**Kick-off memo: mine survey robot**

Our mining department wants a four-wheeled exploration robot that enters a mine level before the crew. It maps the level, measures methane, carbon dioxide and ammonia, and radios the readings out. We need one this year. Students will build and repair it on our ordinary workshop machines.

**Getting about**
- On a level floor, stay within 1.7 m long, 1.25 m wide and 0.75 m high.
- Turn round in a drift 2.2 m wide.
- Reach at least 0.8 m/s, and climb a 15° ramp. Stand on that ramp with the power off.
- At rest, pass over a 120 mm rock anywhere between the wheels.
- Keep all four wheels on the ground when one stands 150 mm higher than the others.
- Survive an upward knock of 400 N at any tyre.

**Work**
- Carry 5 kg of further instruments on top.
- See the drift's walls out to 5 m, ahead and to both sides.
- Run for 2.5 hours at an average of 200 W.

**Handling**
- Aim for 50 kg without the further instruments. Four people must be able to lift it, one at each corner.
- An emergency stop must be within reach from outside.
- If it dies underground, people must be able to free the wheels and tow it out.

**Surroundings**
- Expect dust, mud and dripping water.
- We don't ask for approval for gassy mines, and it won't be sent into one. Even so, at 2 % methane by volume it must cut the power to everything it runs, without relying on software. Only the energy source and its leads may stay live.

**Cost**
- Materials and bought parts should stay under US$15,000. There is no money for tooling that serves one machine.

Processes and suppliers are open. Please show which load or target settles each main choice.

## Design

Places are in mm: x forward, y to the side from the middle, z up from the floor.

**1. What one wheel must carry**

The mass tally is 2 × 9.3 kg for the body halves and 4 × 9.7 kg for the corners, so 57.4 kg. With 5 kg of instruments each tyre carries on average 62.4 × 9.81 / 4 = 153 N. Two cases govern: the 400 N knock, and a turn on the spot, where a grip of 0.8 gives 153 × 0.8 = 122 N of side force.

**2. Turning without steering**

Steering sharply enough for a 2.2 m drift would take steered wheels at both ends, with more actuators and joints. The cost aim speaks against that. Four fixed, driven wheels turn by skidding. At a wheelbase of 1,120 and a track of 1,006, the corners sweep 2 × √(760² + 565²) = 1,894 mm.

**3. Two pods that rock**

- A rigid body would share a 150 mm step as 37.5 mm up or down at each wheel, but the springs leave only 33 mm of droop. Two shocks would stand at their rebound stops, with no travel left for the next hole.
- A central hull on two rocking beams would need a differential link to hold it level.
- So the body is two pods on one cross axle, each with its own pair of wheels. The step asks asin(150/1,120) = 7.7°, and dogs on the hubs stop the rocking at ±10°.

The knock adds (400 − 153) × 0.503 = 124 N m to an estimated 50 N m at rest. The axle, 29.9 outside and 22.2 inside, has a section modulus of 1,829 mm³ and sees 95 MPa. 6061-T6 yields near 275. Its bore carries the cables between the pods.

**4. Pods from bent sheet**

Each pod is a 5052 belly, welded to a flat wall and deck. The ends slope, so that the arms can hinge beneath them and still reach 401 mm to the wheel axis. A 4.76 mm doubler and two ribs back the 2.28 mm wall where the rocker hub loads it. A battery lies low in each pod. An arched rail on each deck gives hands a hold at both ends. If the front pair lifts first, a rail's front weld pulls at the deck with some 220 N. At 10 mm from the end wall that is 2.2 N m, or 200 MPa in 45 mm of the 1.21 deck alone. A 3.04 doubler under each weld brings it to 32; welded 5052 yields near 90.

**5. Springs for the knocks**

Each wheel has a welded outer arm and an adjustable inner link, 115 mm apart.

- The shock stands 168 mm inboard of the tyre's middle, so the knock twists the arm with 400 × 0.168 = 67 N m. That is 41 MPa in a 25.4 × 2.1 tube; 304 yields near 120 in shear.
- A skid turn puts about 122 × 388 / 115 = 412 N into the link at the average load, and some 440 where the turn loads the wheel more. A 1.2 mm wall sees 5 MPa there.
- The arms are 304 stainless, which needs no paint in mine water.
- At ride height the spring is 25 mm shorter than free: 25 × 3.6 N/mm = 90 N. The wheel can rise 104 mm and fall 33. Rubber buffers end both strokes.

**6. Torque at the wheel**

A skidding tyre asks 122 × 0.2 = 24 N m at the average load, and some 26 where the turn loads it more. The 52 mm planetary reducer is rated at 15 N m, so it can't drive the wheel directly. An 18-tooth pinion in a 48-tooth ring gear follows it and brings the reducer's share down to 10 N m.

- 0.55 N m × 66.7 × 0.8 gives 29 N m; the drive is rated at 28, with a 48 peak.
- 3,000 rpm / 66.7 = 45 rpm, or 0.94 m/s on a 400 mm tyre.
- The ramp asks 62 × 9.81 × sin 15° × 0.2 / 4 = 8 N m a wheel, plus rolling drag. The 0.5 N m spring brake holds 33 N m through the gears.

The wheel has its own two 6004 bearings, so the reducer bears none of the tyre's side force. In a skid the tyre puts about (122 × 200 + 153 × 56.5) / 28 = 1.2 kN on the outer one, against a static rating near 5 kN.

**7. Freeing a dead robot**

A lever under each motor's end cover releases its brake. A switch keeps the drive off until the lever is home again. The covers go back on for the tow.

Each pod has a towing eye at both ends. Even with all four tyres sliding on the ramp, the pull is 620 × 0.8 × cos 15° + 160 = 640 N, a little over the robot's weight, which a wheel caught on a rock may ask. The eyes are 6.35 thick and reach from the belly's fold up to the deck's edge, as the flat wall between would give way. If one eye takes it all, a strip of sheet as wide as the eye sees 30 MPa.

**8. Seeing, smelling and switching off**

The scanner stands on the right rail, ahead of the pods, so it takes no room on the decks. Its bracket leaves 126 mm of rail ahead of it for a hand; 50 mm further forward it would leave only 76. Its window starts at z 622, above the rail's crown at 590. The guard's back wall lies inside the scanner's 120° blind sector. An instrument that reaches more than 102 mm above the left deck could still hide part of the view, so it must go on the right one.

Three gas heads sit on the left pod's rear face. At 2 % methane a comparator drops a self-holding relay, and every load goes dead until the key is turned off and on.

**9. Power and cables**

Two 12.8 V, 20 Ah batteries in series hold 512 Wh: 2.56 hours at 200 W. One cable serves each motor. It hangs in a loop under the arm, so that the suspension can move, and passes a sealed gland at each end.

**Making**

- Pods: 5052 sheet, laser-cut, bent where needed and TIG welded. One set needs no tooling.
- Rails: 6061 square tube, rolled to one radius.
- Arms: sawn and coped 304 tube, welded in a jig. The carrier plate is faced and bored afterwards, because welding pulls it.
- Gear cases: milled 6061. Castings would need patterns for four pieces.
- Hubs, housings and axle: turned 6061. Wheel shafts and pinions: 42CrMo4, with ground seats.
- End covers and dog guard: turned acetal. Scanner guard: printed PETG.
- Bought: wheels, shocks, gear motors, ring gears, bearings, seals, batteries and electronics. The ring gear's supplier bores its tips to 70 mm so that they clear the pinion's root. We drill four hub-screw holes in each rim.

**Assembly and service**

1. Weld the pods, ream the lugs in line, fit the rocker hubs and join the pods on the axle.
2. Weld and machine the arms; fit the reducer mount and gear motor.
3. Build each gear case with bearings, shaft, ring gear and hub. Dowel and bolt it to its carrier and add 30 g of grease. Then fit the end ring, the motor cable's plug and the cover.
4. Fit the pods' cable glands, pin on the arms and shocks, then fit the wheels.
5. Fit sensors, panels and cables, and the batteries after the panels.
6. Test the methane trip and the brake switches with the wheels raised, then close the side plates.

Twelve screws open a pod. Each gear case is topped up every 200 hours through a screw in its carrier.

**Check against the brief**

- One robot this year: not shown; delivery times and working hours must still be added up. Only the shop-made welding jig is tooling of its own. There is no money for that, so it must be built from parts that can be used again.
- Built on our own machines: missed in part. Laser cutting, hobbing, hardening, grinding and anodising go out. We order a spare pinion and wheel shaft with the first set, so that repairs stay in our workshop. The mining department must still say whether the rest may go out.
- Size on a level floor: met. Length 1,520 (1,546 at full bump), width 1,130, height 675 (708 at full droop).
- Turning in 2.2 m: met for room, with 1.89 m if it turns about its middle; not shown for torque. Even at an assumed grip of 0.8 it takes some 27 of the rated 28 N m with the larger batteries.
- 0.8 m/s: met, 0.94 m/s at rated motor speed.
- 15° ramp, driving and standing: met on torque, 28 and 33 N m against 8 plus drag.
- 120 mm rock: met at ride height. There is 145 under the gear cases and 163 under the rear cable loops, which are exposed and still need a guard against snags.
- One wheel 150 mm up: met; the rocker allows 194.
- 400 N knock: to be tested. The arm tube and axle have margin; welds, lugs and hinge bushes need proof.
- 5 kg of instruments: met in the wheel loads, with 2.5 kg on each deck; each has four M5 points, but the rail crosses the deck between them. A mounting plate that clears it has yet to be drawn.
- Walls at 5 m: to be tested on dark, wet rock. The scanner is rated for 5.6 m over 240°.
- Map, gas readings and radio: to be tested. Scanner, inertial unit, three gas heads and a 900 MHz radio are in the model, but the mapping, the heads' accuracy and the radio's reach along a drift aren't shown.
- 2.5 hours at 200 W: missed. The nominal capacity gives 2.56 hours, but only 2.05 once cold and ageing have taken a fifth. Both batteries must grow to 25 Ah, so that 2 × 12.8 × 25 × 0.8 = 512 Wh remain when a fifth is lost; that adds some 1.2 kg and takes new straps. The blocks must still be shown to fit under the electronics, with 31 mm free above the present ones, and a cold run must show that no more than a fifth is lost.
- 50 kg: missed, at about 57 kg. Sprung arms and four full wheel drives cost the difference. Can the mining department accept this, plus the larger batteries?
- Lift by four: to be tested. Each lifts 156 N with instruments and the larger batteries, and every rail end leaves at least 126 mm of hold. The rails' welds to the thin decks need a proof lift.
- Emergency stop: met, with a button in each side plate; with one on the left alone, people on the right would have to reach over the robot. The two are wired in series, and the second one's 3 mm lead passes through the axle beside the other cables.
- Towing: to be tested. The wheels can be freed once four covers are off, but they still turn the gears. That drag must be measured, and the welds of the four towing eyes need a proof pull. On the ramp a taut rope must hold it from above before the first brake is freed, as one braked tyre could slide.
- Dust and water: missed at the scanner; the rest is to be tested. The scanner and its USB plug have no seal, and their guard is open in front and at both sides; they need a sealed housing or a sealed type.
- Methane cut-off: to be tested. The pods have no explosion protection, and a tripped robot stays braked where it stands until the level is aired.
- US$15,000: not costed. Skid turning, stock drives and wheels, and sheet and tube without tooling serve it. Materials, bought parts and outside work must be priced before release.

Also open: at a grip of 1.1 a turn asks 153 × 1.1 × 0.2 = 34 N m at the average load, and more at the most loaded wheels, over the rated 28. The 48 peak covers such turns only briefly. The motors' heating over a full turn must be worked out; if it is too much, the drives need stronger motors, as a higher reduction that still allows 0.8 m/s would lift the rated 28 to only 33.

The model that follows doesn't have the larger batteries, the scanner's sealing, the cable loops' guards or the mounting plates yet, and they hold up its release.

design.py (build123d, millimetres) builds the pieces and their assembly, and ends with product, the parts list, where each made piece names the folder of its shop programs. Its other words: bodies: what moves as one, the first standing still; joins: how the copies of a body hold; joints: a tree, each at 0 in the pose drawn; stops: copies that meet at the end of a range; loops: pins that close a linkage; couples: gears, screws, belts and cables; rolls: how it runs on the floor; springs: their two ends; cables: drawn only; order: each copy with the way it comes from, and how far; show: about six seconds of the product at work; along: threaded on before the wire is fixed; yearly: how many are made in a year; spec: the ratings, loads, sizes and flows of such a product; drives: what moves each axis; tools: tool points with their payload. Part 1 of 4:

FILE: design.py
"""Four-wheeled mine gas-survey robot: two pods that rock on a cross axle, four sprung arms, four geared wheel drives."""
import math

from build123d import *


# x runs forward, y to the left. Places are those of the front left corner; the others mirror it.
CORNERS = {"front right": (1, -1), "rear right": (-1, -1), "front left": (1, 1), "rear left": (-1, 1)}
SIDES = {"right": -1, "left": 1}

# Stock
LID, THIN, SKIN, PLATE, HEAVY, THICK = 1.21, 1.52, 2.28, 3.04, 4.76, 6.35  # sheet gauges
FOAM, PAPER = 6.4, 0.5  # soft closed-cell foam, and gasket paper
BEND_R = {THIN: 2, SKIN: 2.5, PLATE: 3.5}  # inside radius of each gauge on the brake
TUBE_D = 25.4  # arm tubes
LINK_WALL, MOTOR_WALL, ARM_WALL = 1.2, 1.5, 2.1  # the cross tube has the arm's wall
CLEAR = {3: 3.4, 4: 4.5, 5: 5.5, 6: 6.6, 8: 9, 10: 11}  # clearance holes, ISO 273
SINK = {3: 6.72, 5: 11.2}  # countersinks, ISO 10642
CLINCH = {3: (4.2, 6.3, 1.5), 5: (6.4, 8.7, 2)}  # self-clinching nuts: hole, body, its height
PITCH = {3: 0.5, 4: 0.7, 5: 0.8, 6: 1, 8: 1.25, 10: 1.5, 12: 1.5, 20: 1.5, 22: 1.5}  # from 12 up: glands and switches
LEAD_IN = 0.5  # chamfer on ends and mouths
WELD_GAP = 0.1
SLIP, LOOSE = 0.04, 0.2  # play of a spigot that centres, and of a ring that only lies on its shaft

# Pods. In a pod's own frame X runs along it, Y up from its floor, and Z outward from its inner face.
POD_Y, POD_Z = 95, 284
POD_TOP, POD_LOW = 284, 142  # half lengths at the deck and at the floor
POD_W, POD_H, POD_KNEE, POD_STEP = 290, 236, 154, 38
POD_SLOPE = math.degrees(math.atan2(POD_KNEE - POD_STEP, POD_TOP - POD_LOW))
UNDER_DECK = POD_H - LID
WALL_T, DOUBLER_T = SKIN, HEAVY
FRAME_W, FRAME_R = 34, 10  # side frame
SIDE_Z = POD_W + 1.4
POST_D, POST_L = 7.1, 6  # M5 clinch standoffs: the side plate seats on them and squeezes its gasket by 30%
FRAME_Z = SIDE_Z - POST_L
GASKET_IN, GASKET_W, GASKET_EYE = 14, 8, 18  # narrow, so that the thin plate stays flat between its screws; an eye round each standoff
GASKET_Z = SIDE_Z + LID / 2 - FOAM  # drawn at its free 6.4 in a gap of 4.5: it reaches into both plate and frame
SIDE_SCREWS = [(0, 20), (0, 220)] + [(s * x, y) for s in (1, -1) for x, y in ((117, 20), (186, 100), (267, 173), (267, 220), (134, 220))]
DECK_SCREWS = (534, 256)
RIB_X, RIB_DEEP, RIB_FLANGE, RIB_HOLE_X = 70, 78, 28, 88
DOUBLER_H = 160  # between the ribs, behind the rocker hub
GUSSET_X, GUSSET_Y, GUSSET_RISE = (100, 185), 90, 60  # inside the belly, in line with both lugs of the arm
RIB_H = UNDER_DECK - SKIN
RIB_Y = SKIN + RIB_H / 2
RIB_HOLES = (-73, -22, 22, 73)  # alike from either end, so that one rib serves both sides
PANEL_SCREWS = [(s * RIB_HOLE_X, RIB_Y + y) for s in (1, -1) for y in RIB_HOLES[1::2]]
GLAND_X, GLAND_Z, GLAND_HOLE = 178, 205, 20.3  # M20 x 1.5 gland of a motor cable, on the slope
GLAND_Y = POD_STEP + (GLAND_X - POD_LOW) * math.tan(math.radians(POD_SLOPE))
PORT_Y = 196  # height of the fittings in the end faces
NOSE_Y, NOSE_Z = 203, 85  # a screw in each pod's front face, beside the rail
LEAD_Z, LEAD_HOLE = 130, 10.2  # M8 panel socket of the scanner's lead, IEC 61076-2-104
ANTENNA_Z, VENT_AT, SMALL_HOLE = 45, (-120, 192), 12.3  # M12 x 1.5
GAS_Z = (30, 75, 120)  # three gas heads, M20 x 1.5, on the rear face of the left pod
STOP_AT, KEY_Z, SWITCH_HOLE = (210, 174), 167, 22.3  # IEC 60947-5-1 cut-outs: stop button in each side plate, key switch astern
NOTCH_W, NOTCH_TO = 3.2, 12.95  # their keyway
SOCKET_AT = (-123, 92)

# Rails
RAIL, RAIL_WALL, RAIL_CORNER, RAIL_Y, RAIL_CROWN, RAIL_TIP_X = 25.4, 1.2, 2, 202, 590, 512
RAIL_RISE = RAIL_CROWN - RAIL - POD_Z - POD_H  # its underside lies on both ends of the deck
RAIL_R = (POD_TOP**2 + RAIL_RISE**2) / (2 * RAIL_RISE) + RAIL / 2
RAIL_ANGLE = math.degrees(math.asin(RAIL_TIP_X / (RAIL_R + RAIL / 2)))
RAIL_DOUBLER = (40, 60)  # under each weld of a rail to its deck

# Towing eyes
TOW_EYE, TOW_R, TOW_Y, TOW_AT = 12, 13, 288, (305, 468)
TOW_BASE = (-26, POD_Z + POD_H - TOW_AT[1])  # from the belly's fold up to the deck's edge

# Scanner, guard and bracket
GUARD_X, GUARD_Z = 362, 535  # far enough back to leave a hand's width of rail
GUARD_W, GUARD_L, GUARD_H, GUARD_WALL, GUARD_FOOT, GUARD_FLARE, GUARD_FLOOR = 70, 66, 140, 5, 24, 44, 53
GUARD_ROOT, GUARD_TIP, GUARD_EYE, GUARD_EYE_AT = 11, 3, 8, (22, 31)  # the roof thickens toward the back; a hole crosses the foot
GUARD_SCREW_X, GUARD_SCREW_Y = GUARD_FOOT / 2, 23
INSERTS = {4: (5, 8)}  # heat-set inserts by thread: diameter, length
SCANNER, SCANNER_BASE, SCANNER_H, SCANNER_X, SCANNER_HOLES = 50, 34, 68, 34, 40
SCANNER_POST, USB_AT, USB = (12, 24), (-16, 7), (7, 3, 6)  # the post behind its window; the mini-B socket in its right side
BRACKET_W, BRACKET_L, BRACKET_H, BRACKET_ARCH = 62, 26, 44, 10
BRACKET_X = GUARD_X + GUARD_FOOT
BRACKET_NOTCH = GUARD_Z - RAIL_CROWN + RAIL_R + RAIL / 2 - math.sqrt((RAIL_R + RAIL / 2) ** 2 - (BRACKET_X - PLATE) ** 2)

# Rocker: two hubs on a hollow axle
ROCKER_Y, ROCKER_RANGE = 126, 10
ROCKER_D, ROCKER_BORE, ROCKER_HALF, ROCKER_PLAY = 30, 22.225, 107.5, 0.08
ROCKER_BUSH = (30, 34, 26, 42, 2)  # bore, seat, length, flange, its thickness
ROCKER_FLANGE, ROCKER_FLANGE_T, ROCKER_SPIGOT, ROCKER_SPIGOT_L, ROCKER_PCD, ROCKER_SCREWS = 100, 16.5, 50, 3, 80, 6
ROCKER_TAP = 10.5  # blind, so that no screw hole passes the O-ring
ROCKER_BOSS, ROCKER_L, ROCKER_SET_Z = 42, 86, 45
DOG_OD, DOG_ID, DOG_H, DOG_ROOT, DOG_AT = 62, 45, 16, 6, 45
DOG_ANGLE = 90 - ROCKER_RANGE
DOG_COLLAR, DOG_GUARD_PLAY = 68, 0.6  # a sleeve between the two collars keeps fingers out of the dogs
DOG_GUARD_L = 2 * (POD_Y - ROCKER_L) - DOG_GUARD_PLAY
RADIAL_CORD, RADIAL_WIDE = 2.5, 3.3  # O-rings on the axle, squeezed 20%
ROCKER_LAND, BUSH_DEEP = 30.6, ROCKER_BUSH[2] - ROCKER_BUSH[4]
LAND_FROM, LAND_TO = BUSH_DEEP + RADIAL_WIDE - ROCKER_SPIGOT_L, ROCKER_L - BUSH_DEEP - 1  # the axle's O-ring lies between the land and a bush
FACE_GROOVE, FACE_DEEP = 90, 1.5  # O-ring between flange and wall, outside the screws, squeezed 25%
CABLE_BUSH = (20, 23, 16.5, 30, 1.5)  # lines each mouth of the axle
COLLAR_L = 2 * (POD_Y - ROCKER_L - ROCKER_BUSH[4]) - 0.1
ROCKER_FILLET, AXLE_CHAMFER = 3, 1
SHIM_T, SHIM_Y = 1, POD_Y + ROCKER_SPIGOT_L + ROCKER_BUSH[4] + 0.1
AXLE_CLIP = (28.6, 1.6, 1.5, 3.5, 5, 2, 4.2, 4)  # DIN 471, 30: groove, its width, thickness, back, lug, plier holes, gap, lug's width

# Wheels
AXLE_X, WHEEL_Y, TYRE_R = 560, 503, 200  # the tyres are drawn round, without their flat on the floor
TYRE_HALF, TYRE_WIDEST, TYRE_RIBS = 62, 148, ((160, 59.5), (153, 61), (122, 54.5))
TYRE_WALL = 3  # two plies and the inner tube
TREAD = [(TYRE_R, 6), (198.5, 19), (195, 31), (189, 44), (180, 53), (171, 58)]  # radius, and distance from the middle
GROOVE_FLOOR = [(195.5, 8), (191.5, 30), (184, 44), (168, 56)]
TREAD_ROWS, BLOCK_W, BLOCK_ZIG, GROOVE = 56, 25, 6, 3
RIM_T, RIM_SEAT, RIM_FLANGE, RIM_HALF, RIM_WELL, RIM_DISH = 1, 101, 113, 46, 90, 12  # 8 inch two-part rim
RIM_PCD, RIM_BOLTS, VALVE_ANGLE, VALVE_D, VALVE_OUT, WHEEL_CLOCK = 144, 5, 250, 8, 14, 38

# Carrier and last gear stage
MODULE, PINION_TEETH, RING_TEETH, GEAR_W, BACKLASH = 1.5, 18, 48, 12, 0.08
OFFSET = MODULE * (RING_TEETH - PINION_TEETH) / 2
MOTOR_Z = TYRE_R + OFFSET
CARRIER, CARRIER_R, CARRIER_Y, CARRIER_UP, CARRIER_BOLT = 140, 8, 408, 15, 54  # its middle lies CARRIER_UP above the wheel's axis
CARRIER_BOLTS = [(a * CARRIER_BOLT, CARRIER_UP + b * CARRIER_BOLT) for a in (1, -1) for b in (1, -1)]
CARRIER_T = 3  # faced from heavy sheet after welding
DOWEL_D, DOWEL_L, DOWEL_DEEP, DOWEL_HOLE, DOWEL_PLAY = 4, 10, 6.5, 9, 0.02  # ISO 2338
DOWELS = [(a * 63, CARRIER_UP - 63) for a in (1, -1)]
CASE_T = 27
CASE_FLOOR, CASE_WALL, CASE_BOSS, POCKET_R = 4, 3, 24, 7
CASE_Y = CARRIER_Y + CARRIER_T + PAPER
CASE_FACE = CASE_Y + CASE_T + PAPER  # where the bearing housing seats
GEAR_Y = CARRIER_Y + 6.5
RING_OD, RING_PCD, RING_SCREWS = 90, 83, 6
RING_BORE = 70  # the stock gear's tips, at 69, are bored out: under 69.4 they dig into the pinion's root. Contact ratio 1.5
# Each gear case takes 30 g of semi-fluid EP gear grease, DIN 51826 GP00K-30, up to the filler's hole, and the ring's lower teeth run in it. Top up every 200 hours
FILLER_D, FILLER_AT = 5, (35, -28)  # in the carrier plate, from the wheel's axis
PINION_KEY = (4, 4, 25, 2.5, 1.8)  # DIN 6885: width, height, length, depth in shaft and in hub
KEYWAY_R = 0.5  # in the pinion, against quench cracks
PINION_CLIP = (11.5, 1.1, 1, 1.8, 3.3, 1.7, 3.3, 3.4)  # DIN 471, 12
PINION_HUB, PINION_COLLAR = 14, 23  # its hub runs in a bearing of its own, which takes the teeth's side load off the reducer
PINION_BEARING = (20, 32, 7, 23.8, 0.3)  # 6804: bore, outside, width, inner ring, corner
PINION_SHOULDER = CARRIER_Y + CARRIER_T - GEAR_Y
MOUNT_D, MOUNT_DEEP, MOUNT_LIP, MOUNT_LIP_T, MOUNT_RECESS, MOUNT_PCD, MOUNT_SCREWS = 56, 11, 74, 2, 51, 65, 3  # one bore takes that bearing and the reducer's pilot
DISC_Y = GEAR_Y + GEAR_W  # the face that the ring gear seats on
DISC_D, DISC_T, DISC_LIP, DISC_RECESS, DISC_RECESS_DEEP, DISC_PCD, DISC_SCREWS = 93, 7, 1.5, 77, 3, 32, 6  # joins ring gear and wheel shaft

# Wheel shaft, its bearings and the hub
BEARING_D, BEARING_OD, BEARING_W, BEARING_RING, BEARING_SPAN = 20, 42, 12, 27, 28  # 6004-2RS, clearance C3
WHEEL_BEARING = (BEARING_D, BEARING_OD, BEARING_W, BEARING_RING, 0.6)
SEAT_PLAY = 0.01  # H7: the standing outer rings slide in; two circlips locate the outer bearing, and the inner one floats
HOUSING_D, HOUSING_FLANGE, HOUSING_FLANGE_T, HOUSING_SPIGOT, HOUSING_PCD, HOUSING_L = 53, 76, 8, 52, 66, 53.5
SHAFT_Y, SHAFT_SHOULDER = DISC_Y + DISC_T, 7
BEARING_Y = SHAFT_Y + SHAFT_SHOULDER
HUB_Y = BEARING_Y + BEARING_SPAN + BEARING_W
BORE_CLIP, CLIP_PLAY = (44.5, 1.85, 1.75, 4.1, 5.9, 2.5, 7.1), 0.05  # DIN 472, 42
CLIP_Y = (HUB_Y - BEARING_W - CLIP_PLAY - BORE_CLIP[2], HUB_Y + CLIP_PLAY)
HOUSING_GROOVES = (CLIP_Y[0] - CASE_FACE, CLIP_Y[1] + BORE_CLIP[2] - BORE_CLIP[1] - CASE_FACE)
SEAL_D, SEAL_OD, SEAL_W = 30, 47, 7  # DIN 3760
SEAL_Z = HOUSING_L - SEAL_W - LEAD_IN
SHAFT_FLANGE, SHAFT_FLANGE_T, SHAFT_SPIGOT, SHAFT_SPIGOT_L, SHAFT_COLLAR = 41, 6, 16, 3.5, 26
SHAFT_L, SHAFT_TIGHT, SHAFT_PLAY, SHAFT_TAP = 77.5, 0.01, 0.02, 14  # k6 under the bearings, a slip fit in the hub
SHAFT_BORE, SHAFT_BORE_TO = 12, 42  # drilled hollow from the gear's end, short of the keyway
SHAFT_SEAT_END = HUB_Y - SHAFT_Y - 1
HUB_KEY = (6, 6, 25, 3.5, 2.8)  # DIN 6885 B, in a keyway that is open at the shaft's end
HUB_L = WHEEL_Y + RIM_DISH - RIM_T - HUB_Y
HUB_NOSE, HUB_TAP, SPACER_OD, SPACER_L, EDGE_BREAK = 14, 12, 26, BEARING_SPAN - BEARING_W, 0.3
HUB_D, HUB_PCD, CAP_T, CAP_BORE, CAP_SPIGOT = 54, 32, 14, 11, 4
CAP_DEEP, CAP_MIDDLE_DEEP, CAP_CHAMFER = 6, 10, 1.5

# Gear motor
REDUCER_RATIO, REDUCER_D, REDUCER_L, REDUCER_PILOT, REDUCER_PCD, REDUCER_SHAFT = 25, 52, 60, 32, 42, 12
MOTOR_D, MOTOR_L, ROTOR_D, MOTOR_SHAFT, MOTOR_RPM = 70, 40, 40, 8, 3000
BRAKE_D, BRAKE_L, ENCODER_D, ENCODER_L = 46, 25, 36, 8
REDUCER_Y = CARRIER_Y - MOUNT_DEEP
MOTOR_Y = REDUCER_Y - REDUCER_L
BRAKE_Y = MOTOR_Y - MOTOR_L
HEAT_PAD_T, HEAT_PAD_L = 2, 36  # drawn free; squeezed by a fifth, it leads the motor's heat into the tube
LEVER_Z, LEVER_T, LEVER_W, LEVER_RING, LEVER_REACH, LEVER_TAB, LEVER_AT, LEVER_TURN = -19, 3, 10, 42, 32, 33, 70, 40  # the brake's hand release, under the end cover
MONITOR, MONITOR_R, MONITOR_Z = (5.3, 6.5, 13), 28.5, -16  # the microswitch that reports it
PLUNGER_D, PLUNGER_L = 2, 1  # drawn pressed: at home the lever pushes it down by 1 mm
MONITOR_Y = -(LEVER_W + MONITOR[1]) / 2 - PLUNGER_L
MOTOR_PLUG = (15, 7, 18, 26)  # thread, its length, body, its length: it passes the hole of an M20 gland
SOCKET_X, SOCKET_L = -12, 14  # the motor's socket faces the gland from beyond the axis

# Motor tube and its closure
MOTOR_TUBE_D, MOTOR_TUBE_L = 76.2, 139
TUBE_SEAT, TUBE_LEAD = 80, (1, 2)  # a collar, turned in one with the tube, centres the end ring; its lead-in, across and along, starts inside the O-ring
END_Y, END_D, END_L = 236, 92, 48
END_BORE, END_PLAY = 73, 0.3  # the play takes up the welds' pull on the collar
END_LAP = END_Y + END_L - CARRIER_Y + MOTOR_TUBE_L
END_GLAND_Z, END_GLAND_FLAT, END_GLAND_SPOT, END_GLAND_UP = 18, 44, 27, 8
END_LOCK_Z, END_LOCK_ANGLES, END_LOCK_SEAT, END_LOCK_SPOT = 42, (60, 180, 300), 44.2, 8.5  # three M4 screws, tightened on their counterbores in the ring
TUBE_HOLE, TUBE_HOLE_DEEP = 4.2, 2.4  # their tips stand in blind holes of the collar, 0.6 off the floor, and press on nothing
TUBE_HOLE_Z = END_LOCK_Z - END_L + END_LAP
TUBE_CORD, TUBE_DEEP, TUBE_WIDE = 3, 2.4, 4  # O-ring on the collar, squeezed 20%, or 15 to 25% with all the play on one side
END_GROOVE, END_GROOVE_Z = TUBE_SEAT + 2 * TUBE_DEEP, END_L - END_LAP + 1.8
END_SEAM_Z, END_SEAM, END_SEAM_DEEP = 26, 0.8, 0.5
END_SCREW_Z, END_SCREW_ANGLES, END_SCREW_TAP = 14, (90, 180, 270), 6  # small screws round the ring
COVER_D, COVER_T, COVER_PCD, COVER_CLOCK, COVER_SCREWS = 90, 3, 83, 22, 4
COVER_SPIGOT, COVER_BORE, ORING_CORD, ORING_GROOVE, ORING_WIDE, COVER_TAP = 6.5, 64, 2, 69.8, 2.65, 7

# Arms
HINGE_X, HINGE_Z, ARM_Y, LINK_Y = 172, 301, 355, 240
CROSS_X, CROSS_Z = AXLE_X - CARRIER_BOLT, TYRE_R + CARRIER_UP + CARRIER_BOLT  # the cross tube stands on the carrier's top corner
ARM_L = math.hypot(CROSS_X - HINGE_X, CROSS_Z - HINGE_Z)
ARM_FALL = math.degrees(math.atan2(HINGE_Z - CROSS_Z, CROSS_X - HINGE_X))
COPE = 6  # a coped tube ends this far from the axis that it meets
SLEEVE_L, HINGE_BUSH = 34.3, (12, 14, 12, 20, 1)
HINGE_PIN, SHOCK_PIN = (12, 50, 10, 16, 18, 8), (10, 30, 8, 13, 16, 7)  # ISO 7379: shoulder, length, thread, its length, head, its height
HINGE_PLAY, LUG_PLAY, PIN_PLAY = 0.8, 0.3, 0.03  # HINGE_PLAY takes up the scatter of the welded arm
HINGE_LUG_R, HINGE_LUG_BASE = 14, (-12, 18)
HINGE_LUG_AT = SLEEVE_L / 2 + HINGE_BUSH[4] + HINGE_PLAY / 2 + THICK / 2
PLUG_L, PLUG_HEAD = 18, 4
ROD_END_BALL, ROD_END_W, ROD_END_EYE, ROD_END_EYE_W, ROD_END_H, ROD_END_THREAD, ROD_END_OUT = 19.05, 14, 28, 10.5, 48, 29, 30  # M10, ISO 12240-4
NIPPLE_D, NIPPLE_L = 6.5, 9  # grease nipple on the rod end's eye
CROSS_Y = LINK_Y + ROD_END_W / 2
CROSS_L = CARRIER_Y - CROSS_Y - 2 * PLUG_HEAD
LINK_L = ARM_L - ROD_END_OUT - PLUG_HEAD
STAY_Y, STAY_R = 298, 18
SADDLE, SADDLE_TOE = 45, 5  # half the angle over which a stay or an ear sits on the motor tube, and the height of its ends
BUMP, DROOP = 15, 5  # the arms are drawn at ride height, a quarter into their travel
LOOP_Y, LOOP_LOW = 280, {1: (385, 216), -1: (-345, 170)}  # lowest point of the motor cable, in front and behind

# Shocks
SHOCK_Y, SHOCK_TOP, SHOCK_LOW = 335, (315, 499), (551, 293)
SHOCK_L = math.dist(SHOCK_TOP, SHOCK_LOW)
SHOCK_FALL = math.degrees(math.atan2(SHOCK_TOP[1] - SHOCK_LOW[1], SHOCK_LOW[0] - SHOCK_TOP[0]))
EYE_D, EYE_W, SHOCK_LUG_R = 26, 23.5, 12
SHOCK_LUG_BASE = (-24, POD_Z + POD_H - SHOCK_TOP[1])  # its top bears on the deck's edge
SHOCK_LUG_AT = EYE_W / 2 + LUG_PLAY / 2 + PLATE / 2
SHOCK_CAP_D, SHOCK_ROD, SHOCK_D, SHOCK_BORE, SHOCK_BODY, PISTON_L, ROD_GUIDE = 56, 10, 29, 25, 165, 10, 10
SPRING_FROM, SPRING_L, SPRING_WIRE, SPRING_TOP_R, SPRING_LOW_R = 56, 171, 5, 27, 20.5
SPRING_TURNS, SPRING_CLOSE_TURNS, SPRING_CLOSE_PITCH = 15, 9, 9.5
SHOCK_SLEEVE_D, SHOCK_SLEEVE_L = 33, 24  # carries the spring's lower seat
REBOUND_D, REBOUND_T = 22, 5  # rubber ring between piston and rod guide


def shock_length(swing):
    """Eye to eye, with the arm swung up by so many degrees."""
    eye = Vector(SHOCK_LOW[0] - HINGE_X, SHOCK_LOW[1] - HINGE_Z).rotate(Axis.Z, swing)
    return math.dist(SHOCK_TOP, (HINGE_X + eye.X, HINGE_Z + eye.Y))


STROKE, SAG = SHOCK_L - shock_length(BUMP), shock_length(-DROOP) - SHOCK_L
PISTON_Z = SHOCK_L - SHOCK_BODY + ROD_GUIDE + REBOUND_T + SAG

# Inside the pods, in the pod's frame
BATTERY_L, BATTERY_H, BATTERY_W, BATTERY_Z, POLE_X, POLE_H = 181, 77, 167, 173.5, 60, 6  # 12 V 20 Ah block, lying on its side
POLE_TAP, LUG_W, LUG_H, LUG_SEAT, LUG_REACH = 8, 16, 12, 6, {1: 36, -1: 20}  # covered fuse link on each plus pole, covered lug on each minus pole
PAD_SQUEEZED, PAD_L, PAD_W, PAD_X = 4.6, 25, 140, 72  # two strips press the battery into its strap with some 280 N
CHOCK, CHOCK_GAP = (60, 16), 0.75  # on the floor, at each end of the battery
STRAP_W, STRAP_FOOT, STRAP_HOLES = 60, 24, (212, 36)  # screwed from under the floor
PANEL_L, PANEL_LOW, PANEL_GAP, PANEL_HOLE, PANEL_SLOT = 464, 88, 3, 30, 10  # the slot lets the panel off its cables
PANEL_FACE = RIB_DEEP + THIN
DRIVER_AT, DRIVER, DRIVER_HOLES = (-100, 150), (90, 66, 28), (100, 56)
DRIVER_SOCKETS, DRIVER_SOCKET_H = ((-26, -14), (26, -14)), 8
BOARD_AT, BOARD, BOARD_HOLES, STANDOFF_L, STANDOFF_D = (102, 150), (100, 70, 1.6), (90, 60), 8, 4.2
BOARD_Z = RIB_DEEP + STANDOFF_L
BOARD_PLUGS = {"supply": (-35, 29), "converter": (-14, 29), "stop": (-2, 29), "coil": (11, 29), "computer": (30, 29),
               "methane": (-29, -29), "dioxide": (-14, -29), "ammonia": (3, -29), "second stop": (14, -31), "driver": (24, -29)}
MODULE_X, MODULE_Y, MODULE_HOLES = 194, 176, 64  # three small modules, at -MODULE_X, 0 and MODULE_X
MODULE_EAR, MODULE_EAR_T = 4, 3  # each is screwed on from the open side
MODULES = {"Logic fuse box": (52, 30, 22), "Drive fuse box": (56, 34, 26), "Contactor": (52, 32, 36),
           "Converter": (52, 32, 18), "Inertial unit": (50, 24, 12), "Radio": (52, 34, 16)}
RESISTOR_AT, RESISTOR, RESISTOR_BODY, RESISTOR_FOOT, RESISTOR_HOLES = (-176, 156), (65, 47, 25), 26, 3.5, (35, 37)  # the inner wall is its heat sink
STUD_D, STUD_L = 4, 12  # self-clinching, flush outside

UP = (Align.CENTER, Align.CENTER, Align.MIN)
DOWN = (Align.CENTER, Align.CENTER, Align.MAX)


# ---------------------------------------------------------------- sketches that several pieces use

def grid(at, size):
    return [(at[0] + a * size[0] / 2, at[1] + b * size[1] / 2) for a in (1, -1) for b in (1, -1)]


def beside(points, by):
    """The open polyline that runs so far to the left of this one."""
    points = [Vector(*p) for p in points]
    lefts = [(b - a).normalized().rotate(Axis.Z, 90) for a, b in zip(points, points[1:])]
    moved = [p + (m + n) * (by / (1 + m.dot(n))) for p, m, n in zip(points, lefts[:1] + lefts, lefts + lefts[-1:])]
    return [(p.X, p.Y) for p in moved]


def turns(points):
    """The angle by which a polyline turns left at each of its inner corners."""
    ways = [math.degrees(math.atan2(b[1] - a[1], b[0] - a[0])) for a, b in zip(points, points[1:])]
    return [(b - a + 180) % 360 - 180 for a, b in zip(ways, ways[1:])]


def bent(points, t):
    """Section of a sheet that is bent along the points and lies to their left."""
    back, r = beside(points, t), BEND_R[t]
    with BuildSketch(mode=Mode.PRIVATE) as section:
        Polygon(*points, *back[::-1], align=None)
        for turn, outer, inner in zip(turns(points), points[1:], back[1:]):
            fillet(section.vertices().sort_by_distance(outer)[0], r + t if turn > 0 else r)
            fillet(section.vertices().sort_by_distance(inner)[0], r if turn > 0 else r + t)
    return section.sketch


def half_section(*points):
    """A profile of (radius, z), to be revolved about Z."""
    with BuildSketch(Plane.XZ, mode=Mode.PRIVATE) as section:
        Polygon(*points, align=None)
    return section.sketch


def pod_line(top):
    half = [(POD_LOW, 0), (POD_LOW, POD_STEP), (POD_TOP, POD_KNEE), (POD_TOP, top)]
    return [(-x, y) for x, y in half[::-1]] + half


def pod_outline(inset, top):
    """The pod seen from its side, inset from the belly's outer face and following its bends."""
    line = beside(pod_line(top), inset)
    with BuildSketch(mode=Mode.PRIVATE) as outline:
        Polygon(*line, align=None)
        for turn, corner in zip(turns(line), line[1:]):
            fillet(outline.vertices().sort_by_distance(corner)[0], BEND_R[SKIN] + (SKIN - inset if turn > 0 else inset))
    return outline.sketch


def pod_opening(inset):
    """The pod's outline, so far inside the belly and the deck, with round corners."""
    with BuildSketch(mode=Mode.PRIVATE) as opening:
        Polygon(*beside(pod_line(UNDER_DECK - inset), SKIN + inset), align=None)
        fillet(opening.vertices(), FRAME_R)
    return opening.sketch


def switch_hole():
    with BuildSketch(mode=Mode.PRIVATE) as hole:
        Circle(SWITCH_HOLE / 2)
        Rectangle(NOTCH_W, NOTCH_TO, align=(Align.CENTER, Align.MAX))
    return hole.sketch


def lug_outline(eye, radius, left, right):
    """A round eye, and its tangents to two points of a base."""
    eye, touch = Vector(*eye), []
    for foot, hand in ((Vector(*left), -1), (Vector(*right), 1)):
        spread = math.degrees(math.acos(radius / (foot - eye).length))
        touch.append(eye + (foot - eye).normalized().rotate(Axis.Z, hand * spread) * radius)
    beyond = eye + (touch[0] + touch[1] - eye * 2).normalized() * radius
    with BuildSketch(mode=Mode.PRIVATE) as outline:
        with BuildLine():
            Polyline(touch[0], left, right, touch[1])
            ThreePointArc(touch[1], beyond, touch[0])
        make_face()
    return outline.sketch


def flank(teeth, radius, thicker):
    """Half the angle that a 20 degree involute tooth spans at this radius."""
    pitch, pressure = MODULE * teeth / 2, math.radians(20)
    here = math.acos(min(pitch * math.cos(pressure) / radius, 1))
    return math.degrees((math.pi * MODULE + 2 * thicker) / (4 * pitch) + math.tan(pressure) - pressure - math.tan(here) + here)


def toothed(teeth, root, tip, thicker):
    """Outline of an involute gear, with a tooth on +X."""
    start = max(root, MODULE * teeth / 2 * math.cos(math.radians(20)))
    radii, step = [start + (tip - start) * f for f in (0, 0.15, 0.4, 0.7, 1)], 360 / teeth
    foot, land = flank(teeth, start, thicker), flank(teeth, tip, thicker)
    with BuildSketch(mode=Mode.PRIVATE) as outline:
        with BuildLine():
            for at in (k * step for k in range(teeth)):
                for hand in (-1, 1):
                    Spline(*[polar(r, at + hand * flank(teeth, r, thicker)) for r in radii])
                    if start > root:
                        Line(polar(root, at + hand * foot), polar(start, at + hand * foot))
                ThreePointArc(polar(tip, at - land), polar(tip, at), polar(tip, at + land))
                ThreePointArc(polar(root, at + foot), polar(root, at + step / 2), polar(root, at + step - foot))
        make_face()
    return outline.sketch


def circles(part, d, *heights):
    """The round edges of that diameter about Z, at those heights."""
    return [e for e in part.edges().filter_by(GeomType.CIRCLE)
            if abs(2 * e.radius - d) < 1e-3 and any((e.arc_center - Vector(0, 0, z)).length < 1e-3 for z in heights)]


def drilled(d, depth, core=None):
    """A blind hole down from z = 0, with the drill's point. Tapped: a thread d to that depth, the core three pitches deeper."""
    if core:
        floor = depth + 3 * PITCH[d]
        steps = [(d / 2, -depth), (core / 2, -depth), (core / 2, -floor), (0, -floor - 0.3 * core)]
    else:
        steps = [(d / 2, -depth), (0, -depth - 0.3 * d)]
    with BuildPart(mode=Mode.PRIVATE) as hole:
        revolve(half_section((0, 0), (d / 2, 0), *steps), Axis.Z)
    return hole.part


def tapped(d, depth):
    return drilled(d, depth, round(d - PITCH[d], 1))


# ---------------------------------------------------------------- pods

STRAP_SCREWS = grid((0, BATTERY_Z), STRAP_HOLES)  # X and Z, in the floor
NOSES = {side: Location(Plane((-sy * POD_TOP, NOSE_Y, NOSE_Z), x_dir=(0, 0, 1), z_dir=(-sy, 0, 0))) for side, sy in SIDES.items()}


def belly_holes(side):
    """(end of the pod, on the slope, Z, diameter)"""
    fittings = {"right": [(1, LEAD_Z, LEAD_HOLE), (-1, ANTENNA_Z, SMALL_HOLE)], "left": [*[(1, z, GLAND_HOLE) for z in GAS_Z], (1, KEY_Z, SWITCH_HOLE)]}
    return [(end, True, GLAND_Z, GLAND_HOLE) for end in (1, -1)] + [(end, False, z, d) for end, z, d in fittings[side]]


def port(end, on_slope, z):
    """A place on the belly's outer face, with its z pointing out."""
    if on_slope:
        out = polar(1, POD_SLOPE - 90)
        return Location(Plane((end * GLAND_X, GLAND_Y, z), x_dir=(0, 0, 1), z_dir=(end * out[0], out[1], 0)))
    return Location(Plane((end * POD_TOP, PORT_Y, z), x_dir=(0, 0, 1), z_dir=(end, 0, 0)))


def belly(side):
    with BuildPart() as part:
        extrude(bent(pod_line(UNDER_DECK), SKIN), POD_W, dir=(0, 0, 1))
        for end, on_slope, z, d in belly_holes(side):
            with Locations(port(end, on_slope, z)):
                Cylinder(d / 2, 4 * SKIN, mode=Mode.SUBTRACT)
                if d == SWITCH_HOLE:
                    Box(NOTCH_W, NOTCH_TO, 4 * SKIN, align=(Align.CENTER, Align.MAX, Align.CENTER), mode=Mode.SUBTRACT)
        with Locations(NOSES[side]):
            Cylinder(CLINCH[5][0] / 2, 4 * SKIN, mode=Mode.SUBTRACT)
        with BuildSketch(Plane.XZ), Locations(*STRAP_SCREWS):
            Circle(CLEAR[5] / 2)
        extrude(amount=-SKIN, mode=Mode.SUBTRACT)
    return part.part


def make_right_belly():  # on all welded pieces the beads are left off
    return belly("right")


def make_left_belly():
    return belly("left")


def hub_seat():
    with BuildSketch(mode=Mode.PRIVATE) as holes:
        Circle(ROCKER_SPIGOT / 2 + 0.15)
        with PolarLocations(ROCKER_PCD / 2, ROCKER_SCREWS):
            Circle(CLEAR[6] / 2)
    return holes.sketch


def inner_wall(fitting, d):
    with BuildPart() as part:
        with BuildSketch():
            add(pod_outline(SKIN + WELD_GAP, UNDER_DECK))
            with Locations((0, ROCKER_Y)):
                add(hub_seat(), mode=Mode.SUBTRACT)
            with Locations(fitting):
                Circle(d / 2, mode=Mode.SUBTRACT)
            with Locations(*grid(RESISTOR_AT, RESISTOR_HOLES)):
                Circle(STUD_D / 2, mode=Mode.SUBTRACT)
        extrude(amount=WALL_T)
    return part.part


def make_right_wall():
    return inner_wall(VENT_AT, SMALL_HOLE)


def make_left_wall():
    return inner_wall(SOCKET_AT, GLAND_HOLE)


def make_wall_doubler():
    with BuildPart() as part:
        with BuildSketch():
            RectangleRounded(2 * (RIB_X - WELD_GAP), DOUBLER_H, 5)
            add(hub_seat(), mode=Mode.SUBTRACT)
        extrude(amount=DOUBLER_T)
    return part.part


def make_hinge_gusset():
    near, far = GUSSET_X
    with BuildPart() as part:
        with BuildSketch():
            Polygon((near, 0), (far, 0), (far, GUSSET_Y), (near + GUSSET_RISE, GUSSET_Y), (near, GUSSET_Y - GUSSET_RISE), align=None)
            add(pod_outline(SKIN + WELD_GAP, UNDER_DECK), mode=Mode.INTERSECT)
        extrude(amount=HEAVY)
    return part.part


def make_deck():
    with BuildPart() as part:
        Box(2 * POD_TOP, POD_W, LID, align=UP)
        with GridLocations(*DECK_SCREWS, 2, 2):
            Hole(CLINCH[5][0] / 2)
    return part.part


def make_rail_doubler():
    with BuildPart() as part:
        Box(*RAIL_DOUBLER, PLATE, align=DOWN)
    return part.part


RIB_LINE = [(0, 0), (0, RIB_DEEP - WALL_T), (-RIB_FLANGE, RIB_DEEP - WALL_T)]


def make_rib():  # stiffens the wall beside the rocker hub and carries the panel
    with BuildPart() as part:
        extrude(bent(RIB_LINE, THIN), RIB_H / 2, both=True)
        with BuildSketch(Plane.XZ.offset(WALL_T - RIB_DEEP)):
            with Locations(*[(RIB_X - RIB_HOLE_X, y) for y in RIB_HOLES]):
                Circle(CLINCH[5][0] / 2)
        extrude(amount=THIN, mode=Mode.SUBTRACT)
    return part.part


def make_side_frame():
    with BuildPart() as part:
        with BuildSketch():
            add(pod_outline(SKIN + WELD_GAP, UNDER_DECK))
            add(pod_opening(FRAME_W), mode=Mode.SUBTRACT)
            with Locations(*SIDE_SCREWS):
                Circle(POST_D / 2, mode=Mode.SUBTRACT)
        extrude(amount=THIN)
    return part.part


def make_side_gasket():
    with BuildPart() as part:
        with BuildSketch():
            add(pod_opening(GASKET_IN))
            add(pod_opening(GASKET_IN + GASKET_W), mode=Mode.SUBTRACT)
            with Locations(*SIDE_SCREWS):
                Circle(GASKET_EYE / 2)
                Circle(POST_D / 2 + 0.2, mode=Mode.SUBTRACT)
        extrude(amount=FOAM)
    return part.part


def side_outline():
    with BuildSketch(mode=Mode.PRIVATE) as outline:
        add(pod_outline(0, POD_H))
        fillet(outline.vertices().group_by(Axis.Y)[-1], 2)
        with Locations(*SIDE_SCREWS):
            Circle(CLEAR[5] / 2, mode=Mode.SUBTRACT)
    return outline.sketch


def make_side_plate():
    with BuildPart() as part:
        with BuildSketch():
            add(side_outline())
            with Locations(STOP_AT):
                add(switch_hole(), rotation=90, mode=Mode.SUBTRACT)
        extrude(amount=LID)
    return part.part


def lug(reach, base, radius, pin, t):
    with BuildPart() as part:
        extrude(lug_outline((0, 0), radius, (-reach, base[1]), (-reach, base[0])), t, dir=(0, 0, 1))
        Hole((pin + PIN_PLAY) / 2)
    return part.part


def make_hinge_lug():
    return lug(HINGE_X - POD_LOW, HINGE_LUG_BASE, HINGE_LUG_R, HINGE_PIN[0], THICK)


def make_shock_lug():
    return lug(SHOCK_TOP[0] - POD_TOP, SHOCK_LUG_BASE, SHOCK_LUG_R, SHOCK_PIN[0], PLATE)


def make_towing_eye():
    return lug(TOW_AT[0] - POD_TOP, TOW_BASE, TOW_R, TOW_EYE, THICK)


def make_rail():
    centre = Axis((0, 0, -RAIL_R), (0, 1, 0))
    with BuildPart() as part:
        with BuildSketch(Plane((0, 0, -RAIL_R), x_dir=(0, 1, 0), z_dir=(polar(1, RAIL_ANGLE)[0], 0, polar(1, RAIL_ANGLE)[1]))):
            with Locations((0, RAIL_R)):
                RectangleRounded(RAIL, RAIL, RAIL_CORNER)
                RectangleRounded(RAIL - 2 * RAIL_WALL, RAIL - 2 * RAIL_WALL, RAIL_CORNER - RAIL_WALL, mode=Mode.SUBTRACT)
        revolve(axis=centre, revolution_arc=2 * RAIL_ANGLE)
    return part.part


BRACKET_LINE = [(0, -BRACKET_H), (0, 0), (-BRACKET_L, 0)]


def make_scanner_bracket():
    with BuildPart() as part:
        extrude(Plane.XZ * bent(BRACKET_LINE, PLATE), BRACKET_W / 2, both=True)
        with BuildSketch(Plane.YZ):  # it straddles the rail
            with Locations((0, -BRACKET_NOTCH)):
                Rectangle(RAIL + 2 * WELD_GAP, BRACKET_H, align=(Align.CENTER, Align.MAX))
                Circle(BRACKET_ARCH)
        extrude(amount=-PLATE, mode=Mode.SUBTRACT)
        with Locations((GUARD_SCREW_X - GUARD_FOOT, 0)), GridLocations(0, 2 * GUARD_SCREW_Y, 1, 2):
            Hole(CLEAR[4] / 2, PLATE)
    return part.part


def make_bracket_gusset():  # stands on the rail, behind the bracket's leg
    with BuildPart() as part:
        with BuildSketch() as outline:
            with Locations((-PLATE, -PLATE)):
                Rectangle(BRACKET_L - PLATE, BRACKET_H, align=(Align.MAX, Align.MAX))
            chamfer(outline.vertices().sort_by_distance((0, 0, 0))[0], BEND_R[PLATE])
            with Locations((-BRACKET_X, RAIL_CROWN - RAIL_R - RAIL / 2 - GUARD_Z)):
                Circle(RAIL_R + RAIL / 2, mode=Mode.SUBTRACT)
        extrude(amount=PLATE)
    return part.part


def make_scanner_guard():
    under = GUARD_FLOOR - GUARD_WALL
    with BuildPart() as part:
        with BuildSketch(Plane.XZ) as side:
            Polygon((0, 0), (GUARD_FOOT, 0), (GUARD_FOOT, GUARD_WALL), (GUARD_FLARE, under), (GUARD_L, under), (GUARD_L, GUARD_FLOOR), (GUARD_WALL, GUARD_FLOOR),
                    (GUARD_WALL, GUARD_H - GUARD_ROOT), (GUARD_L, GUARD_H - GUARD_TIP), (GUARD_L, GUARD_H), (0, GUARD_H), align=None)
            fillet([v for v in side.vertices() if abs(v.X - GUARD_WALL) < 0.1], 3)
            with Locations(GUARD_EYE_AT):
                Circle(GUARD_EYE / 2, mode=Mode.SUBTRACT)
        extrude(amount=GUARD_W / 2, both=True)
        with Locations((SCANNER_X, 0, GUARD_FLOOR)), GridLocations(SCANNER_HOLES, 0, 2, 1):  # scanner's screws
            Cylinder(CLEAR[3] / 2, GUARD_WALL, align=DOWN, mode=Mode.SUBTRACT)
        with Locations((SCANNER_X - SCANNER_HOLES / 2, 0)):
            Cylinder(7.5 / 2, under, align=UP, mode=Mode.SUBTRACT)
        with Locations((GUARD_SCREW_X, 0)), GridLocations(0, 2 * GUARD_SCREW_Y, 1, 2):
            Cylinder(INSERTS[4][0] / 2, INSERTS[4][1] + 2, align=UP, mode=Mode.SUBTRACT)
    return part.part


# ---------------------------------------------------------------- rocker

def make_rocker_hub():
    seat = ROCKER_BUSH[1]
    with BuildPart() as part:
        Cylinder(ROCKER_SPIGOT / 2, ROCKER_SPIGOT_L, align=DOWN)
        Cylinder(ROCKER_FLANGE / 2, ROCKER_FLANGE_T, align=UP)
        Cylinder(ROCKER_BOSS / 2, ROCKER_L, align=UP)
        fillet(circles(part, ROCKER_BOSS, ROCKER_FLANGE_T), ROCKER_FILLET)
        with Locations((0, 0, ROCKER_L - DOG_ROOT)):
            Cylinder(DOG_COLLAR / 2, DOG_ROOT, align=UP)
            Cylinder(DOG_OD / 2, DOG_ROOT + DOG_H, align=UP)
        with BuildSketch(Plane.XY.offset(ROCKER_L)):  # two dogs are left standing: the rocker's stops
            Circle(DOG_ID / 2)
            with PolarLocations(0, 2, DOG_AT + 90):
                Polygon((0, 0), polar(DOG_OD, DOG_ANGLE / 2 - 90), (DOG_OD, 0), polar(DOG_OD, 90 - DOG_ANGLE / 2), align=None)
        extrude(amount=DOG_H, mode=Mode.SUBTRACT)
        Hole(ROCKER_LAND / 2)
        for z, away in ((LAND_FROM, DOWN), (LAND_TO, UP)):
            with Locations((0, 0, z)):
                Cylinder(seat / 2, ROCKER_L, align=away, mode=Mode.SUBTRACT)
        with BuildSketch():
            Circle(FACE_GROOVE / 2 + ORING_WIDE)
            Circle(FACE_GROOVE / 2, mode=Mode.SUBTRACT)
        extrude(amount=FACE_DEEP, mode=Mode.SUBTRACT)
        chamfer(circles(part, seat, -ROCKER_SPIGOT_L, ROCKER_L) + circles(part, ROCKER_SPIGOT, -ROCKER_SPIGOT_L) + circles(part, ROCKER_FLANGE, 0, ROCKER_FLANGE_T), LEAD_IN)
        with PolarLocations(ROCKER_PCD / 2, ROCKER_SCREWS):
            add(tapped(6, ROCKER_TAP), rotation=(180, 0, 0), mode=Mode.SUBTRACT)
        with Locations(Location((0, 0, ROCKER_SET_Z), (90, 0, 0))):  # M6: set screw on the right, drain on the left
            Cylinder(6 / 2, ROCKER_BOSS, align=UP, mode=Mode.SUBTRACT)
    return part.part


def make_rocker_axle():
    d = ROCKER_D - ROCKER_PLAY
    with BuildPart() as part:
        Cylinder(d / 2, 2 * ROCKER_HALF)
        Hole(ROCKER_BORE / 2)
        chamfer(circles(part, d, ROCKER_HALF, -ROCKER_HALF), AXLE_CHAMFER)
        for end in (1, -1):
            with BuildSketch(Plane.XY.offset(end * (SHIM_Y + SHIM_T))):
                Circle(ROCKER_D)
                Circle(AXLE_CLIP[0] / 2, mode=Mode.SUBTRACT)
            extrude(amount=end * AXLE_CLIP[1], mode=Mode.SUBTRACT)
            with Locations((0, 0, end * ROCKER_HALF)):
                Cylinder(CABLE_BUSH[1] / 2, 2 * CABLE_BUSH[2], mode=Mode.SUBTRACT)
    return part.part


def sleeve(outside, bore, length, chamfered=LEAD_IN):
    with BuildPart() as part:
        Cylinder(outside / 2, length, align=UP)
        Hole(bore / 2)
        if chamfered:
            chamfer(part.edges().filter_by(GeomType.CIRCLE), chamfered)
    return part.part


def make_dog_guard():
    return sleeve(DOG_COLLAR, DOG_OD + DOG_GUARD_PLAY, DOG_GUARD_L)


def make_thrust_collar():
    return sleeve(ROCKER_BUSH[3], ROCKER_D + LOOSE, COLLAR_L)


# ---------------------------------------------------------------- arms

def coped_tube(wall, length, *copes):
    """Along X, from the hinge's axis. Each cope fits a tube that crosses along Y."""
    with BuildPart() as part:
        with BuildSketch(Plane.YZ.offset(COPE)):
            Circle(TUBE_D / 2)
            Circle(TUBE_D / 2 - wall, mode=Mode.SUBTRACT)
        extrude(amount=length - COPE)
        with Locations(*[(x, 0) for x in copes]):
            Cylinder(TUBE_D / 2, 2 * TUBE_D, rotation=(90, 0, 0), mode=Mode.SUBTRACT)
    return part.part


def make_arm_tube():
    return coped_tube(ARM_WALL, ARM_L - COPE, 0, ARM_L)


def make_link_tube():
    return coped_tube(LINK_WALL, LINK_L, 0)


def make_cross_tube():
    return sleeve(TUBE_D, TUBE_D - 2 * ARM_WALL, CROSS_L, 0)


def make_motor_tube():
    bore, seat = MOTOR_TUBE_D - 2 * MOTOR_WALL, TUBE_SEAT / 2
    with BuildPart() as part:
        Cylinder(MOTOR_TUBE_D / 2, MOTOR_TUBE_L, align=UP)
        revolve(half_section((0, 0), (seat - TUBE_LEAD[0], 0), (seat, TUBE_LEAD[1]), (seat, END_LAP), (0, END_LAP)), Axis.Z)
        Hole(bore / 2)
        chamfer(circles(part, bore, 0), LEAD_IN)  # leads in the heat pad
        with Locations(*[radial(a, TUBE_HOLE_Z, seat) for a in END_LOCK_ANGLES]):  # the welding jig clocks the tube by these
            Cylinder(TUBE_HOLE / 2, 2 * TUBE_HOLE_DEEP, mode=Mode.SUBTRACT)
    return part.part


def make_hinge_sleeve():
    with BuildPart() as part:
        Cylinder(TUBE_D / 2, SLEEVE_L, align=UP)
        Hole(HINGE_BUSH[1] / 2)
        chamfer(circles(part, HINGE_BUSH[1], 0, SLEEVE_L), LEAD_IN)
    return part.part


def plug_d(wall):
    return TUBE_D - 2 * wall - WELD_GAP


def tube_plug(wall, thread):
    with BuildPart() as part:
        Cylinder(TUBE_D / 2, PLUG_HEAD, align=UP)
        Cylinder(plug_d(wall) / 2, PLUG_L, align=UP)
        chamfer(circles(part, plug_d(wall), PLUG_L), LEAD_IN)
        Hole(thread / 2)
    return part.part


def make_link_plug():
    return tube_plug(LINK_WALL, 10)


def make_cross_plug():  # takes the rod end's bolt
    return tube_plug(ARM_WALL, 10)


def make_carrier_plug():  # takes the carrier's fourth bolt
    return tube_plug(ARM_WALL, 8)


def saddle(eye, radius, hole):
    """A plate that stands on the motor tube, whose axis is the origin."""
    eye = (eye[0] - AXLE_X, eye[1] - MOTOR_Z)
    toes = [polar(MOTOR_TUBE_D / 2 + SADDLE_TOE, math.degrees(math.atan2(eye[1], eye[0])) + s * SADDLE) for s in (1, -1)]
    with BuildPart() as part:
        with BuildSketch():
            add(lug_outline(eye, radius, *toes))
            Polygon((0, 0), *toes[::-1], align=None)
            Circle(MOTOR_TUBE_D / 2, mode=Mode.SUBTRACT)
            with Locations(eye):
                Circle(hole / 2, mode=Mode.SUBTRACT)
        extrude(amount=PLATE)
    return part.part


def make_shock_ear():
    return saddle(SHOCK_LOW, SHOCK_LUG_R, SHOCK_PIN[0] + PIN_PLAY)


def make_cross_stay():
    return saddle((CROSS_X, CROSS_Z), STAY_R, TUBE_D + 2 * WELD_GAP)


# ---------------------------------------------------------------- wheel drives; Z points out, toward the wheel

def make_carrier_plate():
    with BuildPart() as part:
        with BuildSketch():
            with Locations((0, CARRIER_UP)):
                RectangleRounded(CARRIER, CARRIER, CARRIER_R)
        extrude(amount=CARRIER_T)
        with Locations(*CARRIER_BOLTS):
            Hole(CLEAR[8] / 2)
        with Locations(*DOWELS):
            Hole((DOWEL_D + DOWEL_PLAY) / 2)
        with Locations(FILLER_AT):
            Hole(FILLER_D / 2)
        with Locations((0, OFFSET)):  # seat and M4 screws of the reducer's mount
            Hole(MOUNT_D / 2)
            with PolarLocations(MOUNT_PCD / 2, MOUNT_SCREWS, 90):
                Hole(4 / 2)
    return part.part


def make_reducer_mount():  # its lip lies on the carrier's faced side
    boss, bore = MOUNT_D - SLIP, REDUCER_PILOT + SEAT_PLAY
    with BuildPart() as part:
        with Locations((0, 0, CARRIER_T)):
            Cylinder(boss / 2, MOUNT_DEEP + CARRIER_T, align=DOWN)
            Cylinder(MOUNT_LIP / 2, MOUNT_LIP_T, align=UP)
            Cylinder(MOUNT_RECESS / 2, MOUNT_LIP_T, align=UP, mode=Mode.SUBTRACT)
        Hole(bore / 2)
        chamfer(circles(part, boss, -MOUNT_DEEP) + circles(part, bore, -MOUNT_DEEP), LEAD_IN)
        with PolarLocations(REDUCER_PCD / 2, 4, 45):
            Hole(CLEAR[4] / 2)
        with PolarLocations(MOUNT_PCD / 2, MOUNT_SCREWS, 90):
            Hole(CLEAR[4] / 2)
    return part.part


CASE_POCKETS = [(CARRIER - 2 * CASE_WALL, CARRIER - 2 * CASE_BOSS), (CARRIER - 2 * CASE_BOSS, CARRIER - 2 * CASE_WALL)]

def make_gear_case():
    with BuildPart() as part:
        with BuildSketch():
            with Locations((0, CARRIER_UP)):
                RectangleRounded(CARRIER, CARRIER, CARRIER_R)
        extrude(amount=CASE_T)
        with BuildSketch():  # room for the gears
            with Locations((0, CARRIER_UP)):
                for size in CASE_POCKETS:
                    RectangleRounded(*size, POCKET_R)
        extrude(amount=CASE_T - CASE_FLOOR, mode=Mode.SUBTRACT)
        Hole(HOUSING_SPIGOT / 2)
        with Locations(*CARRIER_BOLTS):
            Hole(CLEAR[8] / 2)
        with Locations(*DOWELS):
            add(drilled(DOWEL_D, DOWEL_HOLE), rotation=(180, 0, 0), mode=Mode.SUBTRACT)
        with Locations(Location((0, 0, CASE_T - CASE_FLOOR), (180, 0, 0))), PolarLocations(HOUSING_PCD / 2, 4, 45):
            CounterSinkHole(CLEAR[5] / 2, SINK[5] / 2, CASE_FLOOR, 90)
    return part.part


def make_case_gasket():
    with BuildPart() as part:
        with BuildSketch():
            with Locations((0, CARRIER_UP)):
                RectangleRounded(CARRIER, CARRIER, CARRIER_R)
                for size in CASE_POCKETS:
                    RectangleRounded(*size, POCKET_R, mode=Mode.SUBTRACT)
            for places, d in ((CARRIER_BOLTS, CLEAR[8]), (DOWELS, CLEAR[DOWEL_D])):
                with Locations(*places):
                    Circle(d / 2, mode=Mode.SUBTRACT)
        extrude(amount=PAPER)
    return part.part


def make_housing_gasket():
    with BuildPart() as part:
        with BuildSketch():
            Circle(HOUSING_FLANGE / 2)
            Circle(HOUSING_SPIGOT / 2 + 0.25, mode=Mode.SUBTRACT)
            with PolarLocations(HOUSING_PCD / 2, 4, 45):
                Circle(CLEAR[5] / 2, mode=Mode.SUBTRACT)
        extrude(amount=PAPER)
    return part.part


def make_bearing_housing():  # z = 0 seats on its gasket
    spigot, seat = HOUSING_SPIGOT - SLIP, BEARING_OD + SEAT_PLAY
    with BuildPart() as part:
        Cylinder(spigot / 2, CASE_FLOOR, align=DOWN)
        Cylinder(HOUSING_FLANGE / 2, HOUSING_FLANGE_T, align=UP)
        Cylinder(HOUSING_D / 2, HOUSING_L, align=UP)
        Hole(seat / 2)
        with Locations((0, 0, SEAL_Z)):
            Cylinder(SEAL_OD / 2, HOUSING_L, align=UP, mode=Mode.SUBTRACT)
        with Locations(*[(0, 0, z) for z in HOUSING_GROOVES]):
            Cylinder(BORE_CLIP[0] / 2, BORE_CLIP[1], align=UP, mode=Mode.SUBTRACT)
        chamfer(circles(part, spigot, -CASE_FLOOR) + circles(part, HOUSING_D, HOUSING_L) + circles(part, SEAL_OD, HOUSING_L) + circles(part, seat, -CASE_FLOOR, SEAL_Z), LEAD_IN)
        with PolarLocations(HOUSING_PCD / 2, 4, 45):
            Cylinder(5 / 2, HOUSING_FLANGE_T, align=UP, mode=Mode.SUBTRACT)
    return part.part


def make_bearing_spacer():
    return sleeve(SPACER_OD, BEARING_D + LOOSE, SPACER_L, EDGE_BREAK)


def make_wheel_shaft():
    seat, end, spigot = BEARING_D + SHAFT_TIGHT, BEARING_D - SHAFT_PLAY, SHAFT_SPIGOT - SLIP
    with BuildPart() as part:
        Cylinder(spigot / 2, SHAFT_SPIGOT_L, align=DOWN)
        Cylinder(SHAFT_FLANGE / 2, SHAFT_FLANGE_T, align=UP)
        Cylinder(SHAFT_COLLAR / 2, SHAFT_SHOULDER, align=UP)
        Cylinder(seat / 2, SHAFT_SEAT_END, align=UP)
        Cylinder(end / 2, SHAFT_L, align=UP)
        fillet(circles(part, seat, SHAFT_SHOULDER), LEAD_IN)
        chamfer(circles(part, end, SHAFT_L) + circles(part, SHAFT_FLANGE, SHAFT_FLANGE_T) + circles(part, spigot, -SHAFT_SPIGOT_L), LEAD_IN)
        with PolarLocations(DISC_PCD / 2, DISC_SCREWS):
            Hole(5 / 2)
        with BuildSketch(Plane.YZ.offset(BEARING_D / 2 - HUB_KEY[3])):
            with Locations((0, SHAFT_L)):
                SlotCenterToCenter(2 * HUB_KEY[2], HUB_KEY[0], rotation=90)
        extrude(amount=HUB_KEY[1], mode=Mode.SUBTRACT)
        with Locations((0, 0, SHAFT_L)):
            add(tapped(6, SHAFT_TAP), mode=Mode.SUBTRACT)
        with Locations((0, 0, -SHAFT_SPIGOT_L)):
            add(drilled(SHAFT_BORE, SHAFT_SPIGOT_L + SHAFT_BORE_TO), rotation=(180, 0, 0), mode=Mode.SUBTRACT)
    return part.part


def make_gear_disc():
    with BuildPart() as part:
        with Locations((0, 0, -DISC_LIP)):
            Cylinder(DISC_D / 2, DISC_LIP + DISC_T, align=UP)
        Cylinder((RING_OD + SLIP) / 2, DISC_LIP, align=DOWN, mode=Mode.SUBTRACT)
        Cylinder(DISC_RECESS / 2, DISC_RECESS_DEEP, align=UP, mode=Mode.SUBTRACT)
        Hole(SHAFT_SPIGOT / 2)
        chamfer(circles(part, DISC_D, DISC_T) + circles(part, SHAFT_SPIGOT, DISC_T), LEAD_IN)
        with Locations((0, 0, DISC_T)), PolarLocations(RING_PCD / 2, RING_SCREWS):
            CounterSinkHole(CLEAR[3] / 2, SINK[3] / 2, DISC_T, 90)
        with Locations(Location((0, 0, DISC_RECESS_DEEP), (180, 0, 0))), PolarLocations(DISC_PCD / 2, DISC_SCREWS):
            CounterSinkHole(CLEAR[5] / 2, SINK[5] / 2, DISC_T, 90)
    return part.part


RING_INSIDE, RING_ROOT = RING_BORE / 2, MODULE * (RING_TEETH / 2 + 1.25)


def make_ring_gear():  # a stock gear that its supplier bores, drills and taps to order
    with BuildPart() as part:
        Cylinder(RING_OD / 2, GEAR_W, align=UP)
        chamfer(part.edges().filter_by(GeomType.CIRCLE), LEAD_IN)
        extrude(toothed(RING_TEETH, RING_INSIDE, RING_ROOT, BACKLASH), GEAR_W, dir=(0, 0, 1), mode=Mode.SUBTRACT)
        with PolarLocations(RING_PCD / 2, RING_SCREWS):
            Hole(3 / 2)
    return part.part


def pinion_keyway():
    with BuildSketch(mode=Mode.PRIVATE) as keyway:
        RectangleRounded(REDUCER_SHAFT / 2 + PINION_KEY[4], PINION_KEY[0], KEYWAY_R, align=(Align.MIN, Align.CENTER))
    return keyway.sketch


def make_pinion():
    hub = PINION_BEARING[0] + SHAFT_TIGHT
    with BuildPart() as part:
        extrude(toothed(PINION_TEETH, MODULE * (PINION_TEETH / 2 - 1.25), MODULE * (PINION_TEETH / 2 + 1), -BACKLASH), GEAR_W, dir=(0, 0, 1))
        Cylinder(PINION_COLLAR / 2, -PINION_SHOULDER, align=DOWN)
        Cylinder(hub / 2, PINION_HUB, align=DOWN)
        Hole(REDUCER_SHAFT / 2)
        chamfer(circles(part, REDUCER_SHAFT, -PINION_HUB, GEAR_W) + circles(part, hub, -PINION_HUB), EDGE_BREAK)
        extrude(pinion_keyway(), PINION_HUB, both=True, mode=Mode.SUBTRACT)
    return part.part
